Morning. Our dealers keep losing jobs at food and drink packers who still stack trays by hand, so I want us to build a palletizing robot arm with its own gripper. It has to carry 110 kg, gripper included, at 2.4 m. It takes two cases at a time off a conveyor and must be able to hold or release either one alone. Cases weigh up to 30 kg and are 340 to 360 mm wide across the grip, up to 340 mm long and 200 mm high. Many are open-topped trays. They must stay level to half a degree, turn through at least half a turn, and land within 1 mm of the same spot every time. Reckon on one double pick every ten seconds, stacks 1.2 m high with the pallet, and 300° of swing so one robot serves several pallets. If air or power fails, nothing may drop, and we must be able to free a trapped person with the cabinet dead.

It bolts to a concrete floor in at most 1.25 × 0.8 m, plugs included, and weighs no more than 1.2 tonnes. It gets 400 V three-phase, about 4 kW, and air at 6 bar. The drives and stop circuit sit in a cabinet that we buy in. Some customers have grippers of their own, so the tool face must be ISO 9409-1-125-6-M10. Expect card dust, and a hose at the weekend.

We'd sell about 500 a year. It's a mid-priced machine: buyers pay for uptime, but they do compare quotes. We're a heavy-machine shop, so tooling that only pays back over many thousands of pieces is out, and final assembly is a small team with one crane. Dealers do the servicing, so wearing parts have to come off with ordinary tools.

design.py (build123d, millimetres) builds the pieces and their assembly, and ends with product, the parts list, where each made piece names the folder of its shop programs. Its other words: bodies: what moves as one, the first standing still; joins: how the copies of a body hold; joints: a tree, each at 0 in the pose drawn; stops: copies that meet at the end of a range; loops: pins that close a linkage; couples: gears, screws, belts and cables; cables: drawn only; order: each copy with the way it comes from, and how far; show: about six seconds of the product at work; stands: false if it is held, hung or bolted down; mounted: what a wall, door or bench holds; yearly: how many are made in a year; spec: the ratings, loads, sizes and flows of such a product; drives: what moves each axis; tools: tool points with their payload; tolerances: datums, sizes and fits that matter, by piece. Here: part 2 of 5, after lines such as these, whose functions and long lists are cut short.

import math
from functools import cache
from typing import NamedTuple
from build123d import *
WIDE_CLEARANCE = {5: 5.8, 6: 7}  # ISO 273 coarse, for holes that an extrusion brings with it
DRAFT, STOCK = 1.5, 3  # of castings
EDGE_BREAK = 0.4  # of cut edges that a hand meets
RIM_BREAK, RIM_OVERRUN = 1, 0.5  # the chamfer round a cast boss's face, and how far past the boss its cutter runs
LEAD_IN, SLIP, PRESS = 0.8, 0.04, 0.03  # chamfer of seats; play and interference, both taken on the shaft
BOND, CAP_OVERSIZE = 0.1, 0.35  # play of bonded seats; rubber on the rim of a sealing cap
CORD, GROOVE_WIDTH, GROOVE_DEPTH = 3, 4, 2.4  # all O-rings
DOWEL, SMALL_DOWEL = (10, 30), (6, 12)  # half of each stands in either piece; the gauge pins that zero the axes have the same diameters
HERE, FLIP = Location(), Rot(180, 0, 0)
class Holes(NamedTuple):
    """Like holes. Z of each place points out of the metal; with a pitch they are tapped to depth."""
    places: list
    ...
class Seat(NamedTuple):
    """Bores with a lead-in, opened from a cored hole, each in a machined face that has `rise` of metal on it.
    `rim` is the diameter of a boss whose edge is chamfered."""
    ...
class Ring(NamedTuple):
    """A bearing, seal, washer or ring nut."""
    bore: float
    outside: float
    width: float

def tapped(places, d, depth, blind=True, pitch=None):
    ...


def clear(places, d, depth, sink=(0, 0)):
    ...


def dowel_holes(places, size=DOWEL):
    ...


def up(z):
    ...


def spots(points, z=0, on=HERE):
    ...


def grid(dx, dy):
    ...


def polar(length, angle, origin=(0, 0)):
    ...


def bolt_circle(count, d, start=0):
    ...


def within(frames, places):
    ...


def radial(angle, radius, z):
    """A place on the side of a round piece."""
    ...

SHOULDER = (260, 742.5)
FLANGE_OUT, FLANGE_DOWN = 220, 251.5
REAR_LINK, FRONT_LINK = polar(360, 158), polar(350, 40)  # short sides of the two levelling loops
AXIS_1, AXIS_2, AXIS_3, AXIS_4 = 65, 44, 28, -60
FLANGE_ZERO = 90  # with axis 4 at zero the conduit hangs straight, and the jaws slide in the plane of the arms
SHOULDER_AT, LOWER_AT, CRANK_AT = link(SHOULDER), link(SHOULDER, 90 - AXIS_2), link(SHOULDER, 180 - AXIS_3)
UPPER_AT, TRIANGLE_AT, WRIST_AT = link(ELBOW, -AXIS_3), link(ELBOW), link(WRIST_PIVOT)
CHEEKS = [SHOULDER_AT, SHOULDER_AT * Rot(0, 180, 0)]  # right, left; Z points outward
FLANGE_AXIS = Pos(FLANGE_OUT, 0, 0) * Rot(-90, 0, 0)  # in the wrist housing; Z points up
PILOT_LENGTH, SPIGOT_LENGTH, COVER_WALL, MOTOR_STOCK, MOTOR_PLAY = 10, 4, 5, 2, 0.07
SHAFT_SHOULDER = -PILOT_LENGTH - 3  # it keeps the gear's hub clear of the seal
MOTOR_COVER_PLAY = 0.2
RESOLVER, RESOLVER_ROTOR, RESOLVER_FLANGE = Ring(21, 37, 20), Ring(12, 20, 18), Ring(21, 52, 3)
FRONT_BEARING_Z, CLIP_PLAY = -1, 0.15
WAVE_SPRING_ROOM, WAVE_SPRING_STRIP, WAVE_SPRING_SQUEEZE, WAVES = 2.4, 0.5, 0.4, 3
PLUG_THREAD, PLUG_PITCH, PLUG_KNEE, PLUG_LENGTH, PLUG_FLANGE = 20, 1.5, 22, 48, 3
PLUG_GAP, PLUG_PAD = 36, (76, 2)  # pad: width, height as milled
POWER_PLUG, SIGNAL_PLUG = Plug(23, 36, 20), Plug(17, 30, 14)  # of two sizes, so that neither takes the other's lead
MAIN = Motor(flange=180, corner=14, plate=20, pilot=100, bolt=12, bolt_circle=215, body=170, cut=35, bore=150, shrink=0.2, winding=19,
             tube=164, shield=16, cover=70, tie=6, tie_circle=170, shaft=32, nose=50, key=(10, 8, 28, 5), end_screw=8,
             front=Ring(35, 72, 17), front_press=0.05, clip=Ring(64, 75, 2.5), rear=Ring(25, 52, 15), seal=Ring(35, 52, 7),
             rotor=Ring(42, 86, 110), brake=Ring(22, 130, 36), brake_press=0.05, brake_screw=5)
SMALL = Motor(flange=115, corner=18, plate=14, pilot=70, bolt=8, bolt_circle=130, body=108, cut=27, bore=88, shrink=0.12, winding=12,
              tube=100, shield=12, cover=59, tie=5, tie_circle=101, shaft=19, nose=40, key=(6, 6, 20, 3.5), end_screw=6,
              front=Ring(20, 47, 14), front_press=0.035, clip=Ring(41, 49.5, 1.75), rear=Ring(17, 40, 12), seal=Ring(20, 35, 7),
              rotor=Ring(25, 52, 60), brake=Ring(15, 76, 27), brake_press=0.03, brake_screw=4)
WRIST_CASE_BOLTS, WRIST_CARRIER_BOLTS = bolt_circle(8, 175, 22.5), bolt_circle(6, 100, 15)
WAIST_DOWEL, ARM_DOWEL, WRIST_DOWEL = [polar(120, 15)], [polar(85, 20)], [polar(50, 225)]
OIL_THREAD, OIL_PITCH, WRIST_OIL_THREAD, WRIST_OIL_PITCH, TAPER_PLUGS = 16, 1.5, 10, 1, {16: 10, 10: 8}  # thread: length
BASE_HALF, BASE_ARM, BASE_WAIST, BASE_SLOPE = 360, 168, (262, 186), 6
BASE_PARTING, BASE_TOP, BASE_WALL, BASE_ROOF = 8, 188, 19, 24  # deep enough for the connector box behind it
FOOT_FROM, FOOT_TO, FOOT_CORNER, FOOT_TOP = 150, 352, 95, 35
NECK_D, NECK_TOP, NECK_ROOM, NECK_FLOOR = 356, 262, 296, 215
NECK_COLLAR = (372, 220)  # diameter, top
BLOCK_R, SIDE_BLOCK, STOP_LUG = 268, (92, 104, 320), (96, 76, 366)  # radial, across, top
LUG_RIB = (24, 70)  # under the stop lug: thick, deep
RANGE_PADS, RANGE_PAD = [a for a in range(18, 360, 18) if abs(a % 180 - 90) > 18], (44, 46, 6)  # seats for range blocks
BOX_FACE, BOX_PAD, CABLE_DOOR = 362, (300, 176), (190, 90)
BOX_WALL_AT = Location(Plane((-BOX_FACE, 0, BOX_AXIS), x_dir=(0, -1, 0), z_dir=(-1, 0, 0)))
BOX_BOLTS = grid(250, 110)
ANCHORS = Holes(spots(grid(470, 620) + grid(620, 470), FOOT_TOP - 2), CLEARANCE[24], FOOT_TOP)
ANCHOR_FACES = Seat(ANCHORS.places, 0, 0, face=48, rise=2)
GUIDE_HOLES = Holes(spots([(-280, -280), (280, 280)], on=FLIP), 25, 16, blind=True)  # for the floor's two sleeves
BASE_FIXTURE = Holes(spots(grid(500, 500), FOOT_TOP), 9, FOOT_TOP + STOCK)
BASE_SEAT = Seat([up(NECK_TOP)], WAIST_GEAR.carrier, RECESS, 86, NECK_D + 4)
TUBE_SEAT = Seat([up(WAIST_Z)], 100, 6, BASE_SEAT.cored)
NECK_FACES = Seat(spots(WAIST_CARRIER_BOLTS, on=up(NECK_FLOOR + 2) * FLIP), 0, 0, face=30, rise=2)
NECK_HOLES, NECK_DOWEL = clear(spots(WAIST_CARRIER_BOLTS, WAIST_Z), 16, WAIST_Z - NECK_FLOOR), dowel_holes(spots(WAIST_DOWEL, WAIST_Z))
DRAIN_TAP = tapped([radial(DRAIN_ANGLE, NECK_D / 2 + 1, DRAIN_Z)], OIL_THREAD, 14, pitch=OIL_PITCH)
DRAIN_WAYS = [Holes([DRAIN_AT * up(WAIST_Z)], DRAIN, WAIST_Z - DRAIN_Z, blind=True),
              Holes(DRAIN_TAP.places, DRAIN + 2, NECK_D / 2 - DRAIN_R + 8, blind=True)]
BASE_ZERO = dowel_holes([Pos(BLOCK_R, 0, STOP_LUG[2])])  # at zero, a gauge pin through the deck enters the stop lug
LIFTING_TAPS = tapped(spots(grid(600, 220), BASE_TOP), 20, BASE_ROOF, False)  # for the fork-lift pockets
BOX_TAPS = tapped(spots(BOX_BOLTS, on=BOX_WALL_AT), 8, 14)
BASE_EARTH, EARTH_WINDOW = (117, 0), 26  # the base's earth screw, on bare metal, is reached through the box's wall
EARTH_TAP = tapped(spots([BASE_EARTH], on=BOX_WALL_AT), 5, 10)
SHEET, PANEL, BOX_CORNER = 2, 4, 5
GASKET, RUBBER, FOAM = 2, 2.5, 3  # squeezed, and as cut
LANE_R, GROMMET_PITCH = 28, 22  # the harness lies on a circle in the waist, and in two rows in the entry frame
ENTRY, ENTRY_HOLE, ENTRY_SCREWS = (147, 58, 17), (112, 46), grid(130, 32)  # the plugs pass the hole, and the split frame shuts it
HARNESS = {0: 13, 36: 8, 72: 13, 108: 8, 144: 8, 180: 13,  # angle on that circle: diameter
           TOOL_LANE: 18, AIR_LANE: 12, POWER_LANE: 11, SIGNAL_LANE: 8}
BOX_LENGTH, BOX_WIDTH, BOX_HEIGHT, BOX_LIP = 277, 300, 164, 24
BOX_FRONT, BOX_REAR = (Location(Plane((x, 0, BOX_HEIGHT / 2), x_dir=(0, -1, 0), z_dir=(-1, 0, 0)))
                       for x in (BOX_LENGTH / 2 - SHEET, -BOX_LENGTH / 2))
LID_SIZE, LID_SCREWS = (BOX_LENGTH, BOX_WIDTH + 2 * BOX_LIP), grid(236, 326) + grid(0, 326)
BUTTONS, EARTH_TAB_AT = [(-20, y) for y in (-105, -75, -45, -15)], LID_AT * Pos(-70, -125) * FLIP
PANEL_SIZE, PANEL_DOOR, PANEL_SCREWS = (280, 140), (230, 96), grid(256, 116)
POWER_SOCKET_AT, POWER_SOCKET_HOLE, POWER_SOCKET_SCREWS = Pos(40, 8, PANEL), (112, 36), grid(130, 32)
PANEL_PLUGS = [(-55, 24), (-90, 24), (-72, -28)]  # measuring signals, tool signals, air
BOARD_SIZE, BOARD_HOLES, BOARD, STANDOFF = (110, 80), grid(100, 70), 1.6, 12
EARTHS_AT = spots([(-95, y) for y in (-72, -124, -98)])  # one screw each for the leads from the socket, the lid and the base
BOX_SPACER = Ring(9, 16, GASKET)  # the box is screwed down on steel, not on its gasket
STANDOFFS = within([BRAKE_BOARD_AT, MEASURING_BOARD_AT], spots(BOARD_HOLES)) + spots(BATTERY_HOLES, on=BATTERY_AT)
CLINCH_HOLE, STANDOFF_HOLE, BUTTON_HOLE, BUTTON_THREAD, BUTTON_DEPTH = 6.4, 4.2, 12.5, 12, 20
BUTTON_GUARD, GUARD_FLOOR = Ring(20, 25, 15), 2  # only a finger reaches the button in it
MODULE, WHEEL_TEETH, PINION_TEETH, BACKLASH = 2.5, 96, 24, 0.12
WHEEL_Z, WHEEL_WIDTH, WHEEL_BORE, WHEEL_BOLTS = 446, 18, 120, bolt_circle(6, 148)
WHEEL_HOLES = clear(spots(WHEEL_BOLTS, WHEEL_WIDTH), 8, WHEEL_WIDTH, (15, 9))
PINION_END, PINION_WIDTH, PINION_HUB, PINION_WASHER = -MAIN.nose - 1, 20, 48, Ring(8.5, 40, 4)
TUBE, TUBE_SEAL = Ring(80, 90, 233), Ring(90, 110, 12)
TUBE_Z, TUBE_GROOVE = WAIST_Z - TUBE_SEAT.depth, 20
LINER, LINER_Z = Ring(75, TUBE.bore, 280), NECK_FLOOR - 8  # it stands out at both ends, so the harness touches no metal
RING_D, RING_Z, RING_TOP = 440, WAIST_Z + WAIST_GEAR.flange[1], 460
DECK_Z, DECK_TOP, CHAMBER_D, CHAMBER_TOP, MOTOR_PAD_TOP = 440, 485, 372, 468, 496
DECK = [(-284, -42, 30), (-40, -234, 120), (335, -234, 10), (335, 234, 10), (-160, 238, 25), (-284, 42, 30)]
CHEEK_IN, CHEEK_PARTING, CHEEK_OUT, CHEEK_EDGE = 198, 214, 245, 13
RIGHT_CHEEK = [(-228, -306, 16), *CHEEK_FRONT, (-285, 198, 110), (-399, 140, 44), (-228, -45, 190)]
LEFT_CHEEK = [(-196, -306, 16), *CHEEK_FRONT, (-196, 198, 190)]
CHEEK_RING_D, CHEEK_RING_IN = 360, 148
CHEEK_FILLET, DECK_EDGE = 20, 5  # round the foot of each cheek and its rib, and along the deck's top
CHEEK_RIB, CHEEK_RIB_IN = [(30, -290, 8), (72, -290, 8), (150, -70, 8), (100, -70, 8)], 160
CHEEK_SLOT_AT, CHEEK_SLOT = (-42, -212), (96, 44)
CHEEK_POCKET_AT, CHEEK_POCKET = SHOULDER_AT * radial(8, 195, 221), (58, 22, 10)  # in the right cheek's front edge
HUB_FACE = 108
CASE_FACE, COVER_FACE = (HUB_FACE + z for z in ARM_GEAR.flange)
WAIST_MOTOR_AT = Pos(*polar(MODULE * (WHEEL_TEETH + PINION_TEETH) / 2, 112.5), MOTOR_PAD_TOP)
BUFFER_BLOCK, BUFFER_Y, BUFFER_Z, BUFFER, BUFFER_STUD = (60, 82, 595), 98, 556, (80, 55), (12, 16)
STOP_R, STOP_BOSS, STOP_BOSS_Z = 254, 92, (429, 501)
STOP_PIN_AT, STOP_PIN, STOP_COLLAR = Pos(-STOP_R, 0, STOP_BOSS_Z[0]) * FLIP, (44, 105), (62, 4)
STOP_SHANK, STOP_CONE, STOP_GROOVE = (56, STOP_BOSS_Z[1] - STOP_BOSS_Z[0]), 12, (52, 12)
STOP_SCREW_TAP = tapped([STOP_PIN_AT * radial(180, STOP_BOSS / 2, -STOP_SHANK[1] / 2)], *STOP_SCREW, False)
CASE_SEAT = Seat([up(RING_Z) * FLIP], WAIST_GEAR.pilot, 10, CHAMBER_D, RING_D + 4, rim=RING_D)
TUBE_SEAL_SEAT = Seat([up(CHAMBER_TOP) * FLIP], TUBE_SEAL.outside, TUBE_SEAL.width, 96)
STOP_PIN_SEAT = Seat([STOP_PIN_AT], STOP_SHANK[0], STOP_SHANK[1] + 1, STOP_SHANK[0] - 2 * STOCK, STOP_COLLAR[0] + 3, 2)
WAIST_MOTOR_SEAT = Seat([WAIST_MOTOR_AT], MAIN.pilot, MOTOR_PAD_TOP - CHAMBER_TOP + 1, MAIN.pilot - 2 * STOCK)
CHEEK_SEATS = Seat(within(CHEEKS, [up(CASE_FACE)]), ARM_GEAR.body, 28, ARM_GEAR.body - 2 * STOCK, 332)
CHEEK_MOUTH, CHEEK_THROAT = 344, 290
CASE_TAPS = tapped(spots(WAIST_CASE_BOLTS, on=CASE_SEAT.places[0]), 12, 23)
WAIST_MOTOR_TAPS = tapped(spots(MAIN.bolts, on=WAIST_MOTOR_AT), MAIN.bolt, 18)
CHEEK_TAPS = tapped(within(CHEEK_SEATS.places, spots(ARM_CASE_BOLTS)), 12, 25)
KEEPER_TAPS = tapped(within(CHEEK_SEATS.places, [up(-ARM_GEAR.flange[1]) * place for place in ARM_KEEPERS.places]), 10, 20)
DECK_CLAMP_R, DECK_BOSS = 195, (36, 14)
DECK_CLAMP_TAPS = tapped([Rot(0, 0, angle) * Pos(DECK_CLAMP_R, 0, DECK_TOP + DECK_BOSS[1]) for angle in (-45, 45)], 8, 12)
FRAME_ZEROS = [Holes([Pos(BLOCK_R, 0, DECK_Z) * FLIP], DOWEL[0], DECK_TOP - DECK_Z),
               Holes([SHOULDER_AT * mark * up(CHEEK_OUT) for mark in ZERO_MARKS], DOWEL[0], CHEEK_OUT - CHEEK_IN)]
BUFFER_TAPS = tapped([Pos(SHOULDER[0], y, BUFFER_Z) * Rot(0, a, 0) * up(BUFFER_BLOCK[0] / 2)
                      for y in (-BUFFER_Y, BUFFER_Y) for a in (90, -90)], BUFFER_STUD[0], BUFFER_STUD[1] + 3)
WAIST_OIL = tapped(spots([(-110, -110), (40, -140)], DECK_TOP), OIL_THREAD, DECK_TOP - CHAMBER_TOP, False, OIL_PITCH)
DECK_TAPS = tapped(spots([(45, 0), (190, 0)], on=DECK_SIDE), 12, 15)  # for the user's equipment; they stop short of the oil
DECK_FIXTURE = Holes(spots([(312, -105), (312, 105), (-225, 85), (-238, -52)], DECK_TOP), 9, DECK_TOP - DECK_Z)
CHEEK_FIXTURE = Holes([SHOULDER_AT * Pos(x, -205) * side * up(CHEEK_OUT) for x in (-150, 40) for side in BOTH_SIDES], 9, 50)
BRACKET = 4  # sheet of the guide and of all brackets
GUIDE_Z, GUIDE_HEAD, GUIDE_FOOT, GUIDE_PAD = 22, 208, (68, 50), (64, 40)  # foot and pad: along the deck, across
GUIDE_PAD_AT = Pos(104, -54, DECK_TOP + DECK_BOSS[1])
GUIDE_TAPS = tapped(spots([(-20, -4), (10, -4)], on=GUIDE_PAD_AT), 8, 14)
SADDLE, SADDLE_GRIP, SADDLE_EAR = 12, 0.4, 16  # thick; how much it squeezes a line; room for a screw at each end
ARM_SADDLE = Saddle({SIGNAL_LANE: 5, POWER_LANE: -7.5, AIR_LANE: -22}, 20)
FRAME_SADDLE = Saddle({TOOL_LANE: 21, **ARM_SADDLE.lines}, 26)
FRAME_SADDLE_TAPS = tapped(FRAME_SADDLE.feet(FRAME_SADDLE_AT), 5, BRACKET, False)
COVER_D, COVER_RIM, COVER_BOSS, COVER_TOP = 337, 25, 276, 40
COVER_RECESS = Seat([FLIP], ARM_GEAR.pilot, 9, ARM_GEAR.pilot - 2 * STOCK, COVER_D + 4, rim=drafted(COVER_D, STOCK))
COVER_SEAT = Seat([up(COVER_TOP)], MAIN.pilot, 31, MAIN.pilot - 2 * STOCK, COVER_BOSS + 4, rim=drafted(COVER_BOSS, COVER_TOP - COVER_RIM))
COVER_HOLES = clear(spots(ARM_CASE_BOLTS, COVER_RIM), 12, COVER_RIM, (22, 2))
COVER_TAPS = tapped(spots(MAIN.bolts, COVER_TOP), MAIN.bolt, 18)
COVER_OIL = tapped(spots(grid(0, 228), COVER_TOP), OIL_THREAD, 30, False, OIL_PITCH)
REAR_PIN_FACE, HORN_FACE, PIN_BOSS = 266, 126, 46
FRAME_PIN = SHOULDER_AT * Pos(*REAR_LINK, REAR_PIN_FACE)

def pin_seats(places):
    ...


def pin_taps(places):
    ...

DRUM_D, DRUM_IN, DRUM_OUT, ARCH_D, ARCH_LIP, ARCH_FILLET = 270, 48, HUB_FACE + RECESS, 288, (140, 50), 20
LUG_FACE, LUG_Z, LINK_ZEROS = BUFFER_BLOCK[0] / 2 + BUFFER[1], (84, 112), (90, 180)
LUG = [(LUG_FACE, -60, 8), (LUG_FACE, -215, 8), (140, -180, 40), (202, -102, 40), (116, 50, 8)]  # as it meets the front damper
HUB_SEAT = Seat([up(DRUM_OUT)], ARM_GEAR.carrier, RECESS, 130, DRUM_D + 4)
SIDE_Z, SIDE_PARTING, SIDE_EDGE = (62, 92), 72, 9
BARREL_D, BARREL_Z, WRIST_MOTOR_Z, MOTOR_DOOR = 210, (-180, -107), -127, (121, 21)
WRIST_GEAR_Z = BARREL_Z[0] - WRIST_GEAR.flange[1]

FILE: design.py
WRIST_MOTOR_AT, WRIST_CASE_AT = (WRIST_AT * FLANGE_AXIS * up(z) for z in (WRIST_MOTOR_Z, WRIST_GEAR_Z))
WRIST_CARRIER_AT = WRIST_CASE_AT * Rot(0, 0, FLANGE_ZERO + AXIS_4)

# Tool face to ISO 9409-1-125-6-M10: 160 h8 rim, 80 H7 pilot, one 10 H7 dowel hole.
DISC_D, DISC_PILOT, TOOL_BOLTS, TOOL_DOWEL = 160, (80, 8), bolt_circle(6, 125), [polar(62.5, 30)]
DISC_FLOOR = FLANGE_DOWN + WRIST_GEAR_Z
DISC_HOLES = clear(within(spots(WRIST_CARRIER_BOLTS), [FLIP]), 8, DISC_FLOOR, (13.5, 9))
DISC_DRAIN = tapped([up(DISC_PILOT[1]) * FLIP], WRIST_OIL_THREAD, DISC_FLOOR - DISC_PILOT[1], False, WRIST_OIL_PITCH)
DISC_PINS = dowel_holes([*spots(WRIST_DOWEL, DISC_FLOOR), radial(-FLANGE_ZERO, DISC_D / 2, DISC_FLOOR / 2)], SMALL_DOWEL)  # dowel, zero
TOOL_SPIGOT = Ring(17, 25, 11)  # its shank in the top plate; the drain plug is reached through it
DISC_TAPS, TOOL_WASHER = tapped(spots(TOOL_BOLTS, on=FLIP), 10, 14), Ring(10.5, 20, 2)
DISC_DOWEL = Holes(spots(TOOL_DOWEL, on=FLIP), 10, 12, blind=True)

POST, POST_WALL, POST_X, POST_FOOT, POST_LENGTH = 40, 4, 238, -100, 550
POST_AT = Pos(POST_X, POST_FOOT, -SIDE_Z[1] - POST / 2) * Rot(-90, 0, 0)
POST_HOLES = clear([Pos(0, POST / 2, z) * Rot(-90, 0, 0) for z in (15, 65)], 8, POST, (15, POST - POST_WALL))
POST_TAPS = tapped([POST_AT * place * up(-POST) for place in POST_HOLES.places], 8, 17)
STAY, STAY_SCREWS, STAY_CLAMPS = 8, [(0, -22), (0, -44)], [(2, 0), (150, -16)]
STAY_SHAPE = [(-18, -56, 6), (18, -56, 6), (22, -12, 10), (164, -28, 8), (166, -4, 8), (-18, 14, 6)]
STAY_AT = Pos(0, POST / 2 + STAY, POST_LENGTH + 8) * Rot(90, 0, 0)
STAY_HOLES = clear(spots(STAY_SCREWS, STAY + POST, STAY_AT), 6, POST, (12, POST - POST_WALL))
STAY_TAPS = tapped(spots(STAY_SCREWS, STAY), 6, STAY, False)
BRACKET_X, BRACKET_Y, BRACKET_LEG, BRACKET_TIP = (230, 358), (12, 162), 104, 160
BRACKET_SCREWS, BRACKET_SCREW = [(244, 117), (274, 140)], (6, 16)  # button heads: the upper arm passes over them
BRACKET_TAPS = tapped([place * FLIP for place in spots(BRACKET_SCREWS, SIDE_Z[0])], 6, 14)
COUPLING_TAP = tapped([Pos(BRACKET_X[1] - BRACKET, 60, 136) * Rot(0, -90, 0) * Rot(0, 0, 90)], 8, BRACKET, False)
HOSE_CLAMP, HOSE_CLAMP_AXIS, STUD = Ring(32, 50, 20), 32, (8, 10)
GLAND = Ring(28, 42, 36)  # the conduit's end fitting, one with its holder

# ---------------------------------------------------------------- clamp: z = 0 is the tool face, the jaws slide along Y

TOP_PLATE, TOP_LENGTH, TOP_Y = 12, 656, (-256, 222)
ZONES, RAIL_GAP = (-188, 188), 200
TOP_WINDOWS, TOP_WINDOW = [(x, -208) for x in (*ZONES, 0)] + [(-152, 72), (152, 72)], (104, 64)
BEAM, BEAM_WALL, BEAM_LENGTH, BEAM_Y = 45, 5, 520, 150
CROSS_LENGTH = 2 * BEAM_Y - BEAM
HALF_TURNS = [HERE, Rot(0, 0, 180)]
BEAMS_AT = within(HALF_TURNS, [Pos(0, BEAM_Y)])
CROSS_BEAMS_AT = within(HALF_TURNS, [Pos(-(BEAM_LENGTH - BEAM) / 2, 0) * Rot(0, 0, 90)])
BEAM_HOLES = clear(spots([(-235, 0), (0, 0), (235, 0)], BEAM), 8, BEAM, (15, BEAM - BEAM_WALL))
CROSS_HOLES = BEAM_HOLES._replace(places=spots(grid(224, 0), BEAM))
BEAM_MOUNTS, CROSS_MOUNT = spots([(-195, 0), (-48, 0)], BEAM), Pos(-35, 0, BEAM)
BEAM_MOUNT_SCREWS, CROSS_MOUNT_SCREWS = grid(30, 0), grid(116, 0)
BEAM_TAPS = tapped(within(BEAM_MOUNTS, spots(BEAM_MOUNT_SCREWS)), 5, BEAM_WALL, False)
CROSS_TAPS = tapped(spots(CROSS_MOUNT_SCREWS, on=CROSS_MOUNT), 5, BEAM_WALL, False)
HOSE_BRACKET, HOSE_BRACKET_WIDTH = [(-18, BRACKET / 2), (78, BRACKET / 2), (78, 84)], 50  # the conduit rises outside the wrist
HOSE_BRACKET_TAP = tapped([Pos(0, HOSE_BRACKET[1][0] + BRACKET / 2, 66) * Rot(-90, 0, 0) * Rot(0, 0, 90)], 8, BRACKET, False)

RAIL, RAIL_Y, RAIL_SCREWS = (20, 220, 17.5), -140, [(0, y) for y in (-90, -30, 30, 90)]  # size 20 guides
RUNNER, RUNNER_Y, RUNNER_SCREWS = (44, 77, 30), -192, grid(32, 36)
RAILS_AT = [Pos(x + dx, RAIL_Y, -TOP_PLATE) * FLIP for x in ZONES for dx, _ in grid(RAIL_GAP, 0)]
RAIL_HOLES = clear(spots(RAIL_SCREWS, RAIL[2]), 5, RAIL[2], (9.5, 8.5))
ANGLE, ANGLE_LONG, ANGLE_SHORT = 10, 100, 50  # one aluminium angle makes carriages and hangers; its root radius is half its wall
HEAVY_ANGLE, HEAVY_SHORT = 20, 60
CARRIAGE_LENGTH, HANGER_LENGTH = 250, 72
PLATE, PAD, PLATE_BOTTOM, PAD_TOP = 10, 3, -308, -112
JAW_Y, JAW_LENGTH, JAW_CORNER, JAW_STROKE = -230, 356, 36, 100
FIXED_Y, FIXED_LENGTH, FIXED_TOP, FIXED_CORNER = 200, 732, -78, 24
CARRIAGE_Z = -TOP_PLATE - RUNNER[2]
JAW_TOP, ROD_Z, HANGER_Y = CARRIAGE_Z - 1.5 * ANGLE - 1, -74, -30
JAWS_AT = [Pos(x, JAW_Y) * Rot(90, 0, 0) for x in ZONES]  # Y is height, Z points out of the jaw's back
FIXED_AT = Pos(0, FIXED_Y) * Rot(0, 0, 180) * Rot(90, 0, 0)
HANGERS_AT = [Pos(x, HANGER_Y + ANGLE) * Rot(90, 0, 0) for x in ZONES]
PLATE_BRACKETS = [Pos(x + dx, 0) for x in ZONES for dx, _ in grid(RAIL_GAP, 0)]
ANGLE_HOLES, HEAVY_HOLES = (clear([Pos(x, -TOP_PLATE - wall, -22) * Rot(90, 0, 0) for x in (-18, 18)], 8, wall) for wall in (ANGLE, HEAVY_ANGLE))
FIXED_SCREWS, JAW_SCREWS = [(-18, -96), (18, -96)], [(x, ROD_Z) for x in (-105, -45, 45, 105)]
CARRIAGE_HOLES = clear(within([Pos(x, CARRIAGE_Z - ANGLE, JAW_Y - RUNNER_Y) * Rot(90, 0, 0) for x, _ in grid(RAIL_GAP, 0)],
                              spots(RUNNER_SCREWS)), 5, ANGLE)
CYLINDER, CYLINDER_BORE, CYLINDER_ROD, CYLINDER_NOSE, CYLINDER_SCREWS = (65, 206), 50, 20, 40, grid(46.5, 46.5)  # ISO 15552
# A non-return valve in each cylinder's holding port keeps the grip when a tube bursts. The other port's fitting feeds its pilot.
CYLINDER_PORTS, CYLINDER_FITTINGS = (25, 180), [(22, 44), (14, 44)]  # from the front face; valve and fitting: diameter, length
ROD_THREAD, PISTON_NUT = (16, 1.5, 40), 16
CYLINDERS_AT = [hanger * Pos(0, ROD_Z) * turn for hanger, turn in zip(HANGERS_AT, HALF_TURNS)]  # their ports face each other

# The hooks stand in a bar, which hangs on two arms from a shaft on the jaw's back. They are drawn shut. A quarter turn
# swings them out and up, until they are all above the jaw's lower edge.
HOOK_BAR_AT = Pos(12, -72)
HOOK_AXIS = Pos(0, PLATE_BOTTOM - HOOK_BAR_AT.position.Y, 32) * Rot(0, 90, 0)  # on a jaw; Z runs along the shaft, X points to the case
HOOK_SHAFT_D, HOOK_SHAFT_HALF, HOOK_BAR_HALF, HOOK_JOURNAL, HOOK_ARMS_AT = 22, 80, 158, 12, [up(-68), up(68)]
HOOK_D, HOOK_DOWN, HOOK_TINE, HOOK_BEND, HOOK_PITCH, HOOKS = 10, 34, 56, 15, 58, 6
HOOK_ROOT = HOOK_SHAFT_D / 2 - 2
HOOKS_AT = [up((k - (HOOKS - 1) / 2) * HOOK_PITCH) * Rot(0, 0, 90) for k in range(HOOKS)]
HOOK_HOLES = Holes(within(HOOKS_AT, [Rot(0, -90, 0) * up(HOOK_SHAFT_D / 2)]), HOOK_D, HOOK_SHAFT_D)
HOOK_STROKE, LEVER, LEVER_HUB, CLEVIS_PIN, CLEVIS_CLIP = 60, 8, (HOOK_SHAFT_D + 0.2, 36), 10, Ring(8, 16, 1)
LEVER_PIN = (-HOOK_STROKE / 2, -HOOK_STROKE / 2)
# A row holds 22 N m; half of a 30 kg case, lifted with 0.5 g, asks 15 at the hooks' tips.
HOOK_CYLINDER, HOOK_BORE, HOOK_ROD, HOOK_BODY = 174, 40, 12, 54  # pin to pin, drawn in
HOOK_PORTS, HOOK_FITTINGS = (32, 118), [(18, 28), (14, 16)]  # from the foot's pin; non-return valve and push-in fitting
HOOK_BLOCK, BLOCK_WASHER = (16, 56, 44), Ring(6.4, 12, 1.6)
HOOK_BLOCKS_AT = [Pos(side * (HOOK_SHAFT_HALF + 0.2 + HOOK_BLOCK[0] / 2), HOOK_AXIS.position.Y) for side in (-1, 1)]
HOOK_BLOCK_SCREWS = grid(0, 36)
HOOK_BLOCK_BORE = Holes([Pos(HOOK_BLOCK[0] / 2, 0, HOOK_AXIS.position.Z) * Rot(0, 90, 0)], HOOK_JOURNAL, HOOK_BLOCK[0])
LEVER_PIN_AT = HOOK_AXIS * Pos(*LEVER_PIN)
FOOT_PIN_AT = LEVER_PIN_AT * Pos(0, HOOK_CYLINDER + HOOK_STROKE)
CLEVIS_FOOT, CLEVIS_FOOT_Z, CLEVIS_SLOT = (24, 2 * (FOOT_PIN_AT.position.Y - CARRIAGE_Z)), (-45, 73), (48, 16.2)  # it lies on the carriage
CLEVIS_FOOT_TAPS = tapped([Pos(0, CARRIAGE_Z, z) * Rot(-90, 0, 0) for z in (-12, -35)], 6, ANGLE, False)


# ---------------------------------------------------------------- modelling helpers

def outline(corners):
    """A face through corners (x, y, radius)."""
    face = Face(Wire.make_polygon([corner[:2] for corner in corners]))
    face = face if face.normal_at().Z > 0 else Face(Wire.make_polygon([corner[:2] for corner in corners[::-1]]))
    for x, y, radius in corners:
        if radius:
            face = face.fillet_2d(radius, [face.vertices().sort_by_distance((x, y, 0))[0]])
    return face


def around(circles):
    """The face that a belt round these circles (centre, radius), listed anticlockwise, shuts in."""
    tangents = []
    for (a, r), (b, s) in zip(circles, circles[1:] + circles[:1]):
        way = math.degrees(math.atan2(b[1] - a[1], b[0] - a[0]) - math.acos((r - s) / math.dist(a, b)))
        tangents.append(Edge.make_line(polar(r, way, a), polar(s, way, b)))
    arcs = [Edge.make_tangent_arc(a @ 1, a % 1, b @ 0) for a, b in zip(tangents, tangents[1:] + tangents[:1])]
    return Face(Wire([edge for pair in zip(tangents, arcs) for edge in pair]))


def oblong(length, width, radius=0, at=(0, 0)):
    return outline([(at[0] + x * length / 2, at[1] + y * width / 2, radius) for x, y in ((-1, -1), (1, -1), (1, 1), (-1, 1))])


def oval(length, width, at=(0, 0), angle=0):
    with BuildSketch() as sketch, Locations(at):
        SlotOverall(length, width, rotation=angle)
    return sketch.face()


def disc(d, at=(0, 0)):
    return Face(Wire.make_circle(d / 2, Plane(origin=at)))


def prism(face, z0, z1, on=HERE):
    return on * Solid.extrude(up(z0) * face, (0, 0, z1 - z0))


def slab(face, z0, z1, parting, edge=0, draft=DRAFT):
    """A cast body with this outline at the parting, drafted toward z0 and z1, where its edges are rounded."""
    with BuildPart() as body:
        for z, way in ((z0, -face), (z1, face)):
            if z != parting:
                extrude(up(parting) * way, abs(z - parting), taper=draft)
        if edge:
            levels = body.edges().group_by(Axis.Z)
            fillet([e for z, level in ((z0, levels[0]), (z1, levels[-1])) if z != parting for e in level], edge)
    return body.part


def section(z0, outside, inside=(), edge=LEAD_IN):
    """Half the section of a round piece from steps (diameter, up to z) that start at z0; sharp edges are chamfered."""
    def stairs(steps):
        starts = [z0] + [z for _, z in steps]
        return [(d / 2, z) for (d, end), start in zip(steps, starts) for z in (start, end)]
    corners = [Vector(p) for p in dict.fromkeys(stairs(outside) + stairs(inside or [(0, outside[-1][1])])[::-1])]
    points = []
    for before, corner, after in zip(corners[-1:] + corners[:-1], corners, corners[1:] + corners[:1]):
        back, on = before - corner, after - corner
        size = min(edge, round(min(back.length, on.length) / 3, 1))
        sharp = size and corner.X and on.cross(back).Z > 0
        points += [corner + back.normalized() * size, corner + on.normalized() * size] if sharp else [corner]
    return Face(Wire.make_polygon([(p.X, 0, p.Y) for p in points]))


def grooved(d, z, end, play=SLIP):
    """Steps of a pilot of diameter d up to end, with an O-ring's groove about z."""
    return [(d - play, z - GROOVE_WIDTH / 2), (d - 2 * GROOVE_DEPTH, z + GROOVE_WIDTH / 2), (d - play, end)]


def beam(rows, wall=0, ruled=False):
    """A cast beam along X through rows, drafted from z = 0; with a wall, the room inside it."""
    rows = [row if len(row) == 6 else (*row[:3], -row[3], *row[3:]) for row in rows]
    wires, lean = [], math.tan(math.radians(2 * DRAFT))
    for k, (x, y0, y1, z0, z1, radius) in enumerate(rows):
        a, b = rows[max(k - 1, 0)], rows[min(k + 1, len(rows) - 1)]
        y0, y1 = (y + way * wall * math.hypot(1, (b[i] - a[i]) / (b[0] - a[0])) for y, way, i in ((y0, 1, 1), (y1, -1, 2)))
        z0, z1, radius = z0 + wall, z1 - wall, max(radius - wall, 5)
        shape = outline([(y0 - lean * z0, z0, radius), (y1 + lean * z0, z0, radius), (y1, 0, 0),
                         (y1 - lean * z1, z1, radius), (y0 + lean * z1, z1, radius), (y0, 0, 0)])
        wires.append(Plane.YZ.offset(x) * shape.outer_wire())
    return Solid.make_loft(wires, ruled)


def swelling(rows):
    """A smooth body along X whose sections are full ovals."""
    quarter = [(1, 0), (0.95, 0.52), (0.79, 0.79), (0.52, 0.95)]
    unit = [(u * c - v * s, u * s + v * c) for c, s in ((1, 0), (0, 1), (-1, 0), (0, -1)) for u, v in quarter]
    return Solid.make_loft([Wire(Edge.make_spline([(x, (y0 + y1 + u * (y1 - y0)) / 2, v * half) for u, v in unit], periodic=True,
                                                  parameters=list(range(len(unit) + 1)))) for x, y0, y1, half in rows])


def strip(points, thickness):
    """The section of a sheet along this middle line, bent square with an inside radius of one thickness."""
    line = [Vector(p) for p in points]
    ways = [(b - a).normalized() for a, b in zip(line, line[1:])]
    sides = []
    for side in (1, -1):
        corners = []
        for point, a, b in zip(line, ways[:1] + ways, ways + ways[-1:]):
            turn = round(a.cross(b).Z)
            corner = point + Vector(0, 0, side * thickness / 2).cross(a + b if turn else a)
            corners.append((corner.X, corner.Y, thickness * (1.5 - 0.5 * side * turn) * abs(turn)))
        sides += corners[::side]
    return outline(sides)


def cut(*shapes):
    add(list(shapes), mode=Mode.SUBTRACT)


def drill(*sets):
    """Cuts holes in the part that is being built."""
    tools = []
    for holes in sets:
        steps = [(holes.d, -holes.sink[1]), (holes.sink[0], 0)] if holes.sink[0] else [(holes.d, 0)]
        below = 3 * holes.pitch * holes.blind
        if below:
            steps.insert(0, (round(holes.d - holes.pitch, 1), -holes.depth))
        tools += within(holes.places, [Solid.revolve(section(-holes.depth - below, steps, edge=0), 360, Axis.Z)])
    if tools:
        cut(*tools)


def bore(*seats):
    """Cuts faces and seats in the part that is being built."""
    tools = []
    for seat in seats:
        r, top = seat.d / 2, seat.rise + 1
        half = [(0, top), (seat.face / 2, top), (seat.face / 2, 0)] if seat.face else [(0, 0)]
        if seat.rim:
            tip, deep = seat.rim / 2 + RIM_OVERRUN, RIM_BREAK + RIM_OVERRUN
            half += [(tip + deep, 0), (tip, -deep), (tip - deep, 0)]
        half += [(r + LEAD_IN, 0), (r, -LEAD_IN), (r, -seat.depth), (0, -seat.depth)] if seat.d else [(0, 0)]
        tools += within(seat.places, [Solid.revolve(Plane.XZ * Face(Wire.make_polygon(list(dict.fromkeys(half)))), 360, Axis.Z)])
    cut(*tools)


def blend(builder, shape, radius):
    """Adds a boss or rib to a casting, with a fillet where they meet."""
    add(shape)
    fillet(builder.edges(Select.NEW), radius)


def turned(z0, outside, inside=(), edge=LEAD_IN, holes=()):
    with BuildPart() as piece:
        revolve(section(z0, outside, inside, edge))
        drill(*holes)
    return piece.part


def plate(face, z0, z1, *holes, openings=()):
    with BuildPart() as piece:
        extrude(up(z0) * face, z1 - z0)
        for opening in openings:
            extrude(up(z0) * opening, z1 - z0, mode=Mode.SUBTRACT)
        drill(*holes)
    return piece.part


def chamfered_plate(blank, *holes):
    """A cut blank with the edges of both faces broken, then drilled."""
    with BuildPart() as piece:
        add(blank)
        chamfer(piece.faces().filter_by(Plane.XY).edges(), EDGE_BREAK)
        drill(*holes)
    return piece.part


# ---------------------------------------------------------------- base and connector box

def base_plan(inset=0):
    """A cross with a bay for each foot."""
    far, near = BASE_WAIST[0] - inset * 0.55, BASE_WAIST[1] - inset * 0.9
    tip, arm = BASE_HALF - inset, BASE_ARM - inset
    quarter = [(tip, arm, 44 - inset), (far, near, 20 + inset), (near, far, 20 + inset), (arm, tip, 44 - inset)]
    return outline([(x * c - y * s, x * s + y * c, r) for c, s in ((1, 0), (0, 1), (-1, 0), (0, -1)) for x, y, r in quarter])


@cache
def base_outside():
    foot = outline([(FOOT_FROM, FOOT_FROM, 10), (FOOT_TO, FOOT_FROM, 10), (FOOT_TO, FOOT_TO, FOOT_CORNER), (FOOT_FROM, FOOT_TO, 10)])
    with BuildPart() as base:
        add(slab(base_plan(), BASE_PARTING, BASE_TOP, BASE_PARTING, 10, BASE_SLOPE))
        blend(base, slab(disc(NECK_COLLAR[0]), BASE_TOP - 2, NECK_COLLAR[1], BASE_TOP - 2, 3), 10)
        add(slab(disc(NECK_D + 4), BASE_TOP - 2, NECK_TOP + STOCK, BASE_TOP - 2))
        for angle, (length, width, top) in ((0, STOP_LUG), (90, SIDE_BLOCK), (270, SIDE_BLOCK)):
            blend(base, Rot(0, 0, angle) * slab(oblong(length, width, 14, (BLOCK_R, 0)), BASE_TOP - 2, top, BASE_TOP - 2, 6), 8)
        pad = slab(oblong(*RANGE_PAD[:2], 6, (BLOCK_R - 14, 0)), BASE_TOP - 2, BASE_TOP + RANGE_PAD[2], BASE_TOP - 2, draft=20)
        add([Rot(0, 0, angle) * pad for angle in RANGE_PADS])
        with PolarLocations(0, 4):
            add(slab(foot, -STOCK, FOOT_TOP, BASE_PARTING, 2.5))
        extrude(up(BASE_PARTING) * oblong(40, BOX_PAD[0], 6, (20 - BOX_FACE, 0)), BOX_PAD[1] - BASE_PARTING)
    return base.part


@cache
def base_room():
    with BuildPart() as room:
        add(slab(base_plan(BASE_WALL), -STOCK, BASE_TOP - BASE_ROOF, -STOCK, 6, BASE_SLOPE))
        blend(room, slab(disc(NECK_ROOM), BASE_TOP / 2, NECK_FLOOR, BASE_TOP / 2, 6), 10)
        pocket = oblong(*(size - 2 * BASE_WALL for size in SIDE_BLOCK[:2]), 12, (BLOCK_R, 0))
        for angle in (90, 270):
            blend(room, Rot(0, 0, angle) * slab(pocket, BASE_TOP - 40, SIDE_BLOCK[2] - BASE_WALL, BASE_TOP - 40, 5), 5)
        roof = BASE_TOP - BASE_ROOF
        cut(slab(oblong(LUG_RIB[0], 2 * BASE_HALF, at=(BLOCK_R, 0)), roof - LUG_RIB[1], roof + 2, roof + 2, 6))
        extrude(disc(BASE_SEAT.cored), NECK_TOP + 40)
        add(prism(oblong(*CABLE_DOOR, 20), -70, 10, BOX_WALL_AT))
    return room.part


def make_base():
    with BuildPart() as base:
        add(base_outside())
        cut(base_room())
        split(bisect_by=Plane.XY)
        bore(BASE_SEAT, TUBE_SEAT, ANCHOR_FACES, NECK_FACES)
        drill(ANCHORS, GUIDE_HOLES, BASE_FIXTURE, NECK_HOLES, NECK_DOWEL, DRAIN_TAP, *DRAIN_WAYS, BASE_ZERO, LIFTING_TAPS, BOX_TAPS, EARTH_TAP)
    return base.part


def make_connector_box():
    x, y, low, high = (BOX_LENGTH - SHEET) / 2, (BOX_WIDTH - SHEET) / 2, SHEET / 2, BOX_HEIGHT - SHEET / 2
    lip = BOX_WIDTH / 2 + BOX_LIP
    with BuildPart() as box:
        extrude(Plane.YZ * strip([(-lip, high), (-y, high), (-y, low), (y, low), (y, high), (lip, high)], SHEET),
                BOX_LENGTH / 2 - BOX_CORNER, both=True)
        extrude(Plane.XZ * strip([(-x, BOX_HEIGHT), (-x, low), (x, low), (x, BOX_HEIGHT)], SHEET), BOX_WIDTH / 2 - BOX_CORNER, both=True)
        cut(prism(oblong(*ENTRY_HOLE, 3), -SHEET, 0, BOX_FRONT), prism(oblong(*PANEL_DOOR, 8), -SHEET, 0, BOX_REAR))
        drill(clear(spots(BOX_BOLTS, on=BOX_FRONT), 8, SHEET), Holes(within(STANDOFFS, [up(SHEET)]), STANDOFF_HOLE, SHEET),
              Holes(spots(PANEL_SCREWS, on=BOX_REAR) + spots(ENTRY_SCREWS, on=BOX_FRONT) + spots(LID_SCREWS, BOX_HEIGHT)
                    + within(EARTHS_AT, [up(SHEET)]), CLINCH_HOLE, SHEET), Holes(spots([BASE_EARTH], on=BOX_FRONT), EARTH_WINDOW, SHEET))
    return box.part


def make_box_corner():
    return plate(oblong(BOX_CORNER, BOX_CORNER), 0, BOX_HEIGHT)


LID_HOLES = [clear(spots(LID_SCREWS, SHEET), 5, SHEET), Holes(spots(BUTTONS, SHEET), BUTTON_HOLE, SHEET)]


def box_lid_blank(*holes):
    return plate(oblong(*LID_SIZE, 5), 0, SHEET, *holes)


def make_box_lid():
    return chamfered_plate(box_lid_blank(), *LID_HOLES)


def make_lid_gasket():
    return plate(oblong(*LID_SIZE, 5), 0, FOAM, clear(spots(LID_SCREWS, FOAM), 5, FOAM), openings=[oblong(BOX_LENGTH - 20, BOX_WIDTH - 10, 5)])


def in_door(lane):
    x, y = polar(LANE_R, lane)
    return -GROMMET_PITCH * round(2 * y / LANE_R), math.copysign(GROMMET_PITCH / 2, -x)


def make_box_gasket():
    return plate(oblong(*PANEL_SIZE, 6), 0, RUBBER, Holes(spots(BOX_BOLTS, RUBBER), BOX_SPACER.outside, RUBBER),
                 openings=[oblong(*CABLE_DOOR, 20), disc(EARTH_WINDOW, BASE_EARTH)])


def make_button_guard():
    return turned(0, [(BUTTON_GUARD.outside, BUTTON_GUARD.width)], [(BUTTON_HOLE, GUARD_FLOOR), (BUTTON_GUARD.bore, BUTTON_GUARD.width)], 0.5)


def make_panel_gasket():
    return plate(oblong(*PANEL_SIZE, 6), 0, RUBBER, clear(spots(PANEL_SCREWS, RUBBER), 5, RUBBER), openings=[oblong(*PANEL_DOOR, 8)])


PANEL_TAPS = [tapped(spots(POWER_SOCKET_SCREWS, on=POWER_SOCKET_AT), 4, PANEL, False),
              tapped(spots(PANEL_PLUGS, PANEL), PLUG_THREAD, PANEL, False, PLUG_PITCH)]


def make_connector_panel():
    return plate(oblong(*PANEL_SIZE, 6), 0, PANEL, clear(spots(PANEL_SCREWS, PANEL), 5, PANEL), *PANEL_TAPS,
                 openings=[POWER_SOCKET_AT * up(-PANEL) * oblong(*POWER_SOCKET_HOLE, 3)])


def make_brake_board():
    return plate(oblong(*BOARD_SIZE), 0, BOARD, Holes(spots(BOARD_HOLES, BOARD), 3.2, BOARD))


def make_measuring_board():
    return make_brake_board()


# ---------------------------------------------------------------- waist and frame

def make_cable_tube():
    return turned(0, [(TUBE_SEAT.d - 0.2, TUBE_SEAT.depth), *grooved(TUBE.outside, TUBE_GROOVE, TUBE.width)], [(TUBE.bore, TUBE.width)])


def make_tube_liner():
    return turned(0, [(LINER.outside - BOND, LINER.width)], [(LINER.bore, LINER.width)])


def involute(teeth):
    """The face of a 20 degree spur gear, with a tooth on X."""
    pitch, pressure = MODULE * teeth / 2, math.radians(20)
    base, root, tip = pitch * math.cos(pressure), pitch - 1.25 * MODULE, pitch + MODULE

    def half_angle(r):
        roll = math.acos(min(base / r, 1))
        return math.degrees((math.pi * MODULE / 2 - BACKLASH) / (2 * pitch) + math.tan(pressure) - pressure - math.tan(roll) + roll)
    radii = [root + (tip - root) * k / 5 for k in range(6)]
    edges, step = [], 360 / teeth
    for middle in (k * step for k in range(teeth)):
        rising, falling = ([polar(r, middle + way * half_angle(r)) for r in radii] for way in (-1, 1))
        edges += [Edge.make_spline(rising), Edge.make_three_point_arc(rising[-1], polar(tip, middle), falling[-1]),
                  Edge.make_spline(falling[::-1]),
                  Edge.make_three_point_arc(falling[0], polar(root, middle + step / 2), polar(root, middle + step - half_angle(root)))]
    return Face(Wire(edges))


def centre_gear_blank():
    return turned(0, [(MODULE * (WHEEL_TEETH + 2), WHEEL_WIDTH)], [(WHEEL_BORE, WHEEL_WIDTH)], edge=0.3)

def make_centre_gear():
    with BuildPart() as gear:
        extrude(involute(WHEEL_TEETH), WHEEL_WIDTH)
        Hole(WHEEL_BORE / 2)
        drill(WHEEL_HOLES)
    return gear.part


def hub_keyway(motor, floor):
    return prism(oblong(motor.keyway_top, motor.key[0], at=(motor.keyway_top / 2, 0)), floor, SHAFT_SHOULDER)


def waist_pinion_blank():
    return turned(PINION_END, [(MODULE * (PINION_TEETH + 2), PINION_END + PINION_WIDTH), (PINION_HUB, SHAFT_SHOULDER)],
                  [(MAIN.shaft, SHAFT_SHOULDER)], edge=0.3)


def make_waist_pinion():
    with BuildPart() as pinion:
        extrude(up(PINION_END) * involute(PINION_TEETH), PINION_WIDTH)
        add(prism(disc(PINION_HUB), PINION_END, SHAFT_SHOULDER))
        cut(prism(disc(MAIN.shaft), PINION_END, 0), hub_keyway(MAIN, PINION_END))
    return pinion.part


def cheek_foot(cheek, heel, side):
    """The fillet round a cheek and its rib, as far as the deck reaches."""
    margin = CHEEK_FILLET + 4
    rear, front = heel - margin, SHOULDER[0] + CHEEK_RING_D / 2
    inner, outer = -side * (CHEEK_RIB_IN - margin), -side * (CHEEK_OUT + margin)
    with BuildPart() as foot:
        add(prism(outline([(rear, inner, 0), (front, inner, 0), (front, outer, 0), (rear, outer, 0)]), DECK_TOP - DECK_EDGE, DECK_TOP))
        add(cheek)
        fillet(foot.edges(Select.NEW).group_by(Axis.Z)[-1], CHEEK_FILLET)
        add(prism(outline(DECK), DECK_Z, DECK_TOP + 2 * CHEEK_FILLET), mode=Mode.INTERSECT)
    return foot.part


@cache
def frame_casting():
    with BuildPart() as frame:
        extrude(up(DECK_Z) * outline(DECK), DECK_TOP - DECK_Z)
        fillet(frame.edges().group_by(Axis.Z)[-1], DECK_EDGE)
        add(prism(disc(RING_D), RING_Z - STOCK, RING_TOP))
        foot = STOP_BOSS_Z[0] - STOP_PIN_SEAT.rise
        add(slab(disc(STOP_BOSS, (-STOP_R, 0)), foot, STOP_BOSS_Z[1], foot, 8, 0))
        add(prism(oblong(MAIN.flange + 4, MAIN.flange + 4, MAIN.corner), -20, STOCK, WAIST_MOTOR_AT))
        for y in (-BUFFER_Y, BUFFER_Y):
            blend(frame, prism(oblong(*BUFFER_BLOCK[:2], 4, (SHOULDER[0], y)), DECK_TOP - 2, BUFFER_BLOCK[2]), 8)
        for shape, side in ((RIGHT_CHEEK, 1), (LEFT_CHEEK, -1)):
            with BuildPart(mode=Mode.PRIVATE) as cheek:
                add(slab(outline(shape), CHEEK_IN, CHEEK_OUT, CHEEK_PARTING, CHEEK_EDGE))
                blend(cheek, slab(disc(CHEEK_RING_D), CHEEK_RING_IN, CHEEK_PARTING, CHEEK_PARTING, 8), 4)
                add(slab(outline(CHEEK_RIB), CHEEK_RIB_IN, CHEEK_PARTING, CHEEK_PARTING, 5))
                if side > 0:
                    blend(cheek, slab(disc(PIN_BOSS, REAR_LINK), CHEEK_OUT - 2, REAR_PIN_FACE + STOCK, CHEEK_OUT - 2), 4)
            standing = SHOULDER_AT * (cheek.part if side > 0 else cheek.part.mirror(Plane.XY))
            add([standing, cheek_foot(standing, SHOULDER[0] + shape[0][0], side)])
        for place in DECK_CLAMP_TAPS.places:
            blend(frame, prism(disc(DECK_BOSS[0]), -DECK_BOSS[1] - 2, 0, place), 4)
        blend(frame, prism(oblong(*GUIDE_PAD, 8), -DECK_BOSS[1] - 2, 0, GUIDE_PAD_AT), 4)
        cut(CHEEK_POCKET_AT * slab(oval(*CHEEK_POCKET[:2], angle=90), -CHEEK_POCKET[2], 0, 0, 3, 10))
        cut(frame_chamber(), *cheek_openings(), prism(disc(STOP_PIN_SEAT.cored), -STOP_PIN_SEAT.depth, STOCK, STOP_PIN_AT))
    return frame.part


def frame_chamber():
    """The oil chamber of the waist gears, with the ways for the cable tube and the motor."""
    with BuildPart() as chamber:
        add(prism(disc(CHAMBER_D), RING_Z - 10, CHAMBER_TOP))
        fillet(chamber.edges().group_by(Axis.Z)[-1], 3)
        add([prism(disc(TUBE_SEAL_SEAT.cored), RING_Z, MOTOR_PAD_TOP + 10), prism(disc(WAIST_MOTOR_SEAT.cored), -34, 10, WAIST_MOTOR_AT)])
    return chamber.part


def cheek_openings():
    room = turned(CHEEK_RING_IN - 10, [(CHEEK_THROAT, CASE_FACE - 26), (CHEEK_SEATS.cored, CASE_FACE + STOCK), (CHEEK_MOUTH, CHEEK_OUT + 30)], edge=0)
    slots = [prism(oval(*CHEEK_SLOT, CHEEK_SLOT_AT), side * CHEEK_RIB_IN, side * (CHEEK_OUT + 30), SHOULDER_AT) for side in (1, -1)]
    return [cheek * room for cheek in CHEEKS] + slots


def make_frame():
    with BuildPart() as frame:
        add(frame_casting())
        cut(prism(oblong(MAIN.flange + 8, MAIN.flange + 8), 0, STOCK + 1, WAIST_MOTOR_AT))
        bore(CASE_SEAT, TUBE_SEAL_SEAT, STOP_PIN_SEAT, WAIST_MOTOR_SEAT, CHEEK_SEATS, pin_seats([FRAME_PIN]))
        drill(CASE_TAPS, WAIST_MOTOR_TAPS, CHEEK_TAPS, KEEPER_TAPS, BUFFER_TAPS, WAIST_OIL, DECK_TAPS, pin_taps([FRAME_PIN]),
              DECK_CLAMP_TAPS, GUIDE_TAPS, STOP_SCREW_TAP, *FRAME_ZEROS, DECK_FIXTURE, CHEEK_FIXTURE)
    return frame.part


def make_stop_pin():
    (shank, length), (groove, width), body = STOP_SHANK, STOP_GROOVE, STOP_PIN[0] - BOND
    with BuildPart() as pin:
        revolve(section(-length, [(shank - SLIP, -(length + width) / 2), (groove, (width - length) / 2), (shank - SLIP, 0), STOP_COLLAR,
                                  (body, STOP_PIN[1])], edge=1))
        with Locations(up(STOP_COLLAR[1])):
            Cone(shank / 2, body / 2, STOP_CONE - STOP_COLLAR[1], align=(Align.CENTER, Align.CENTER, Align.MIN))
    return pin.part


def make_harness_guide():
    pad, (length, width) = (SHOULDER_AT.inverse() * GUIDE_PAD_AT).position, GUIDE_FOOT
    y, z, knee = pad.Y + BRACKET / 2, GUIDE_Z + BRACKET / 2, 6 * BRACKET
    with BuildPart() as guide:
        with BuildSketch():
            add(around([((0, 0), GUIDE_HEAD / 2), ((pad.X, pad.Y + knee), length / 2)]))
            add(oblong(length, knee, at=(pad.X, pad.Y + knee / 2)))
        extrude(amount=GUIDE_Z + width)
        extrude(Plane.YZ * strip([(GUIDE_HEAD, z), (y, z), (y, GUIDE_Z + width)], BRACKET), SHOULDER[0], both=True, mode=Mode.INTERSECT)
        drill(clear([SHOULDER_AT.inverse() * place * up(BRACKET) for place in GUIDE_TAPS.places], 8, BRACKET), FRAME_SADDLE_TAPS)
    return guide.part


def make_frame_saddle(size=FRAME_SADDLE):
    left, right = size.ends
    notches = [oval(2 * (HARNESS[lane] - SADDLE_GRIP), HARNESS[lane], (x, 0), 90) for lane, x in size.lines.items()]
    return plate(outline([(left, 0, 0), (right, 0, 0), (right, size.height, 3), (left, size.height, 3)]), -SADDLE / 2, SADDLE / 2,
                 size.holes, openings=notches)


def make_arm_saddle():
    return make_frame_saddle(ARM_SADDLE)


def gearbox_cover_casting():
    with BuildPart() as cover:
        add(slab(disc(COVER_D), -STOCK, COVER_RIM, -STOCK))
        blend(cover, slab(disc(COVER_BOSS), COVER_RIM - 2, COVER_TOP + STOCK, COVER_RIM - 2), 2.5)
        cut(slab(disc(COVER_RECESS.cored), -STOCK, COVER_RECESS.depth + 1, -STOCK, 2),
            slab(disc(COVER_SEAT.cored), 0, COVER_TOP + STOCK, COVER_TOP + STOCK))
    return cover.part


def make_gearbox_cover():
    with BuildPart() as cover:
        add(gearbox_cover_casting())
        bore(COVER_RECESS, COVER_SEAT)
        drill(COVER_HOLES, COVER_TAPS, COVER_OIL)
    return cover.part


# ---------------------------------------------------------------- motors

def octagon(motor):
    a, b = motor.body / 2, motor.body / 2 - motor.cut
    return outline([(x, y, 8) for x, y in ((a, b), (b, a), (-b, a), (-a, b), (-a, -b), (-b, -a), (b, -a), (a, -b))])


def shield_casting(face, thickness, below, above, hole):
    """A motor's end plate as cast, with a spigot (diameter, length) on each side."""
    top = thickness + above[1] + MOTOR_STOCK
    with BuildPart() as shield:
        add(slab(face, -MOTOR_STOCK, thickness + MOTOR_STOCK, -MOTOR_STOCK))
        blend(shield, slab(disc(below[0] + 2 * MOTOR_STOCK + 1), -below[1] - MOTOR_STOCK, 0, 0), 2)
        blend(shield, slab(disc(above[0] + 2 * MOTOR_STOCK + 1), thickness, top, thickness), 2)
        cut(prism(disc(hole - 2 * MOTOR_STOCK), -below[1] - MOTOR_STOCK, top))
    return shield.part


def flange_casting(m):
    return shield_casting(oblong(m.flange, m.flange, m.corner), m.plate, (m.pilot, PILOT_LENGTH), (m.throat, SPIGOT_LENGTH), m.seal.outside - 4)


def flange_section(m):
    top, clip, seat = m.plate + SPIGOT_LENGTH, FRONT_BEARING_Z + m.front.width, m.front.outside - m.front_press
    return section(-PILOT_LENGTH, [*grooved(m.pilot, -PILOT_LENGTH / 2, 0, MOTOR_PLAY), (1.5 * m.flange, m.plate), (m.throat - SLIP, top)],
                   [(m.seal.outside, m.seal.width - PILOT_LENGTH), (m.seal.outside - 4, FRONT_BEARING_Z), (seat, clip),
                    (m.clip.outside, clip + m.clip.width + CLIP_PLAY), (seat, top)], 0.3)


def flange_holes(m):
    return [clear(spots(m.bolts, m.plate), m.bolt, m.plate), tapped(spots(m.ties, m.plate), m.tie, m.plate, False)]


def make_motor_flange(m=MAIN):
    with BuildPart() as flange:
        add(flange_casting(m))
        revolve(flange_section(m), mode=Mode.INTERSECT)
        drill(*flange_holes(m))
    return flange.part


def end_shield_casting(m):
    return shield_casting(octagon(m), m.shield, (m.bore, SPIGOT_LENGTH), (m.bore, SPIGOT_LENGTH), m.shield_bore)


def end_shield_section(m):
    top, (_, seat, width) = m.shield + SPIGOT_LENGTH, m.rear
    groove = (width - GROOVE_WIDTH) / 2 - SPIGOT_LENGTH
    return section(-SPIGOT_LENGTH, [(m.bore - SLIP, 0), (1.3 * m.body, m.shield), (m.bore - MOTOR_COVER_PLAY, top)],
                   [(seat, groove), (seat + 2 * GROOVE_DEPTH, groove + GROOVE_WIDTH), (seat, width - SPIGOT_LENGTH + WAVE_SPRING_ROOM),
                    (m.shield_bore, top)], 0.5)


def end_shield_holes(m):
    return [clear(spots(m.ties, m.shield), m.tie, m.shield), tapped(spots(m.brake_screws, m.shield + SPIGOT_LENGTH), m.brake_screw, 12),
            Holes(spots([m.lead_way], m.shield + SPIGOT_LENGTH), 9, m.shield + 2 * SPIGOT_LENGTH)]


def make_motor_end_shield(m=MAIN):
    with BuildPart() as shield:
        add(end_shield_casting(m))
        revolve(end_shield_section(m), mode=Mode.INTERSECT)
        drill(*end_shield_holes(m))
    return shield.part


def housing_section(m):
    return section(0, [(1.2 * m.body, m.tube)], [(m.throat, m.stack_z - m.plate), (m.bore, m.tube)], 0.5)


def make_motor_housing(m=MAIN):
    with BuildPart() as housing:
        extrude(octagon(m), m.tube)
        revolve(housing_section(m), mode=Mode.INTERSECT)
        drill(Holes(spots(m.ties, m.tube), WIDE_CLEARANCE[m.tie], m.tube))
    return housing.part


def motor_cover_casting(m):
    with BuildPart() as cover:
        add(slab(octagon(m), -MOTOR_STOCK, m.cover, 0, 1.5))
        pad = oblong(20, PLUG_PAD[0], 2, (m.body / 2 + PLUG_PAD[1] + STOCK - 10, 0))
        add(slab(pad, -MOTOR_STOCK, m.plug_pad.position.Z + POWER_PLUG.flange / 2 + 2, 0))
        cut(slab(disc(m.bore - 2 * MOTOR_STOCK), -MOTOR_STOCK, m.cover - COVER_WALL, -MOTOR_STOCK, 5))
    return cover.part


def motor_cover_holes(m):
    return [clear(spots(m.ties, m.cover), m.tie, m.cover), *(Holes([place], plug.hole, 28) for plug, place in m.plugs.items()),
            tapped(m.plug_screws, 3, 7)]


def make_motor_cover(m=MAIN):
    with BuildPart() as cover:
        add(motor_cover_casting(m))
        split(bisect_by=Plane.XY)
        bore(Seat([FLIP], m.bore, SPIGOT_LENGTH + 1))
        cut(prism(oblong(2 * m.cover, m.body), 0, 2 * STOCK, m.plug_pad))
        drill(*motor_cover_holes(m))
    return cover.part


def motor_shaft_blank(m):
    front, rear = FRONT_BEARING_Z + m.front.width, m.shield_z - SPIGOT_LENGTH
    return turned(-m.nose, [(m.shaft - 0.02, SHAFT_SHOULDER), (m.front.bore + 0.01, front), (m.rotor.bore + PRESS, rear - 10),
                            (m.rear.bore + 5, rear), (m.rear.bore + 0.01, m.brake_z + 1), (m.brake.bore + m.brake_press, m.resolver_z - 4),
                            (RESOLVER_ROTOR.bore + 2, m.resolver_z + 1), (RESOLVER_ROTOR.bore + 0.02, m.resolver_z + RESOLVER.width)], edge=0.5)


def motor_shaft_tap(m):
    return tapped([up(-m.nose) * FLIP], m.end_screw, 3 * m.end_screw)


def make_motor_shaft(m=MAIN):
    with BuildPart() as shaft:
        add(motor_shaft_blank(m))
        cut(prism(oval(m.key[2], m.key[0]), 0, m.key[1], m.key_at))
        drill(motor_shaft_tap(m))
    return shaft.part


def make_wrist_motor_flange():
    return make_motor_flange(SMALL)


def make_wrist_motor_housing():
    return make_motor_housing(SMALL)


def make_wrist_motor_end_shield():
    return make_motor_end_shield(SMALL)


def make_wrist_motor_cover():
    return make_motor_cover(SMALL)


def make_wrist_motor_shaft():
    return make_motor_shaft(SMALL)


# ---------------------------------------------------------------- arms

def lug_outlines(turns):
    return [turn * outline([(way * x, y, radius) for x, y, radius in LUG]) for turn, way in zip(turns, (-1, 1))]


def stop_lugs(turns, side):
    return [slab(lug, *sorted(side * z for z in LUG_Z), side * LUG_Z[0], 3) for lug in lug_outlines(turns)]


def hub_relief():
    return slab(disc(HUB_SEAT.cored), HUB_FACE - 8, DRUM_OUT + STOCK, DRUM_OUT + STOCK, 4)
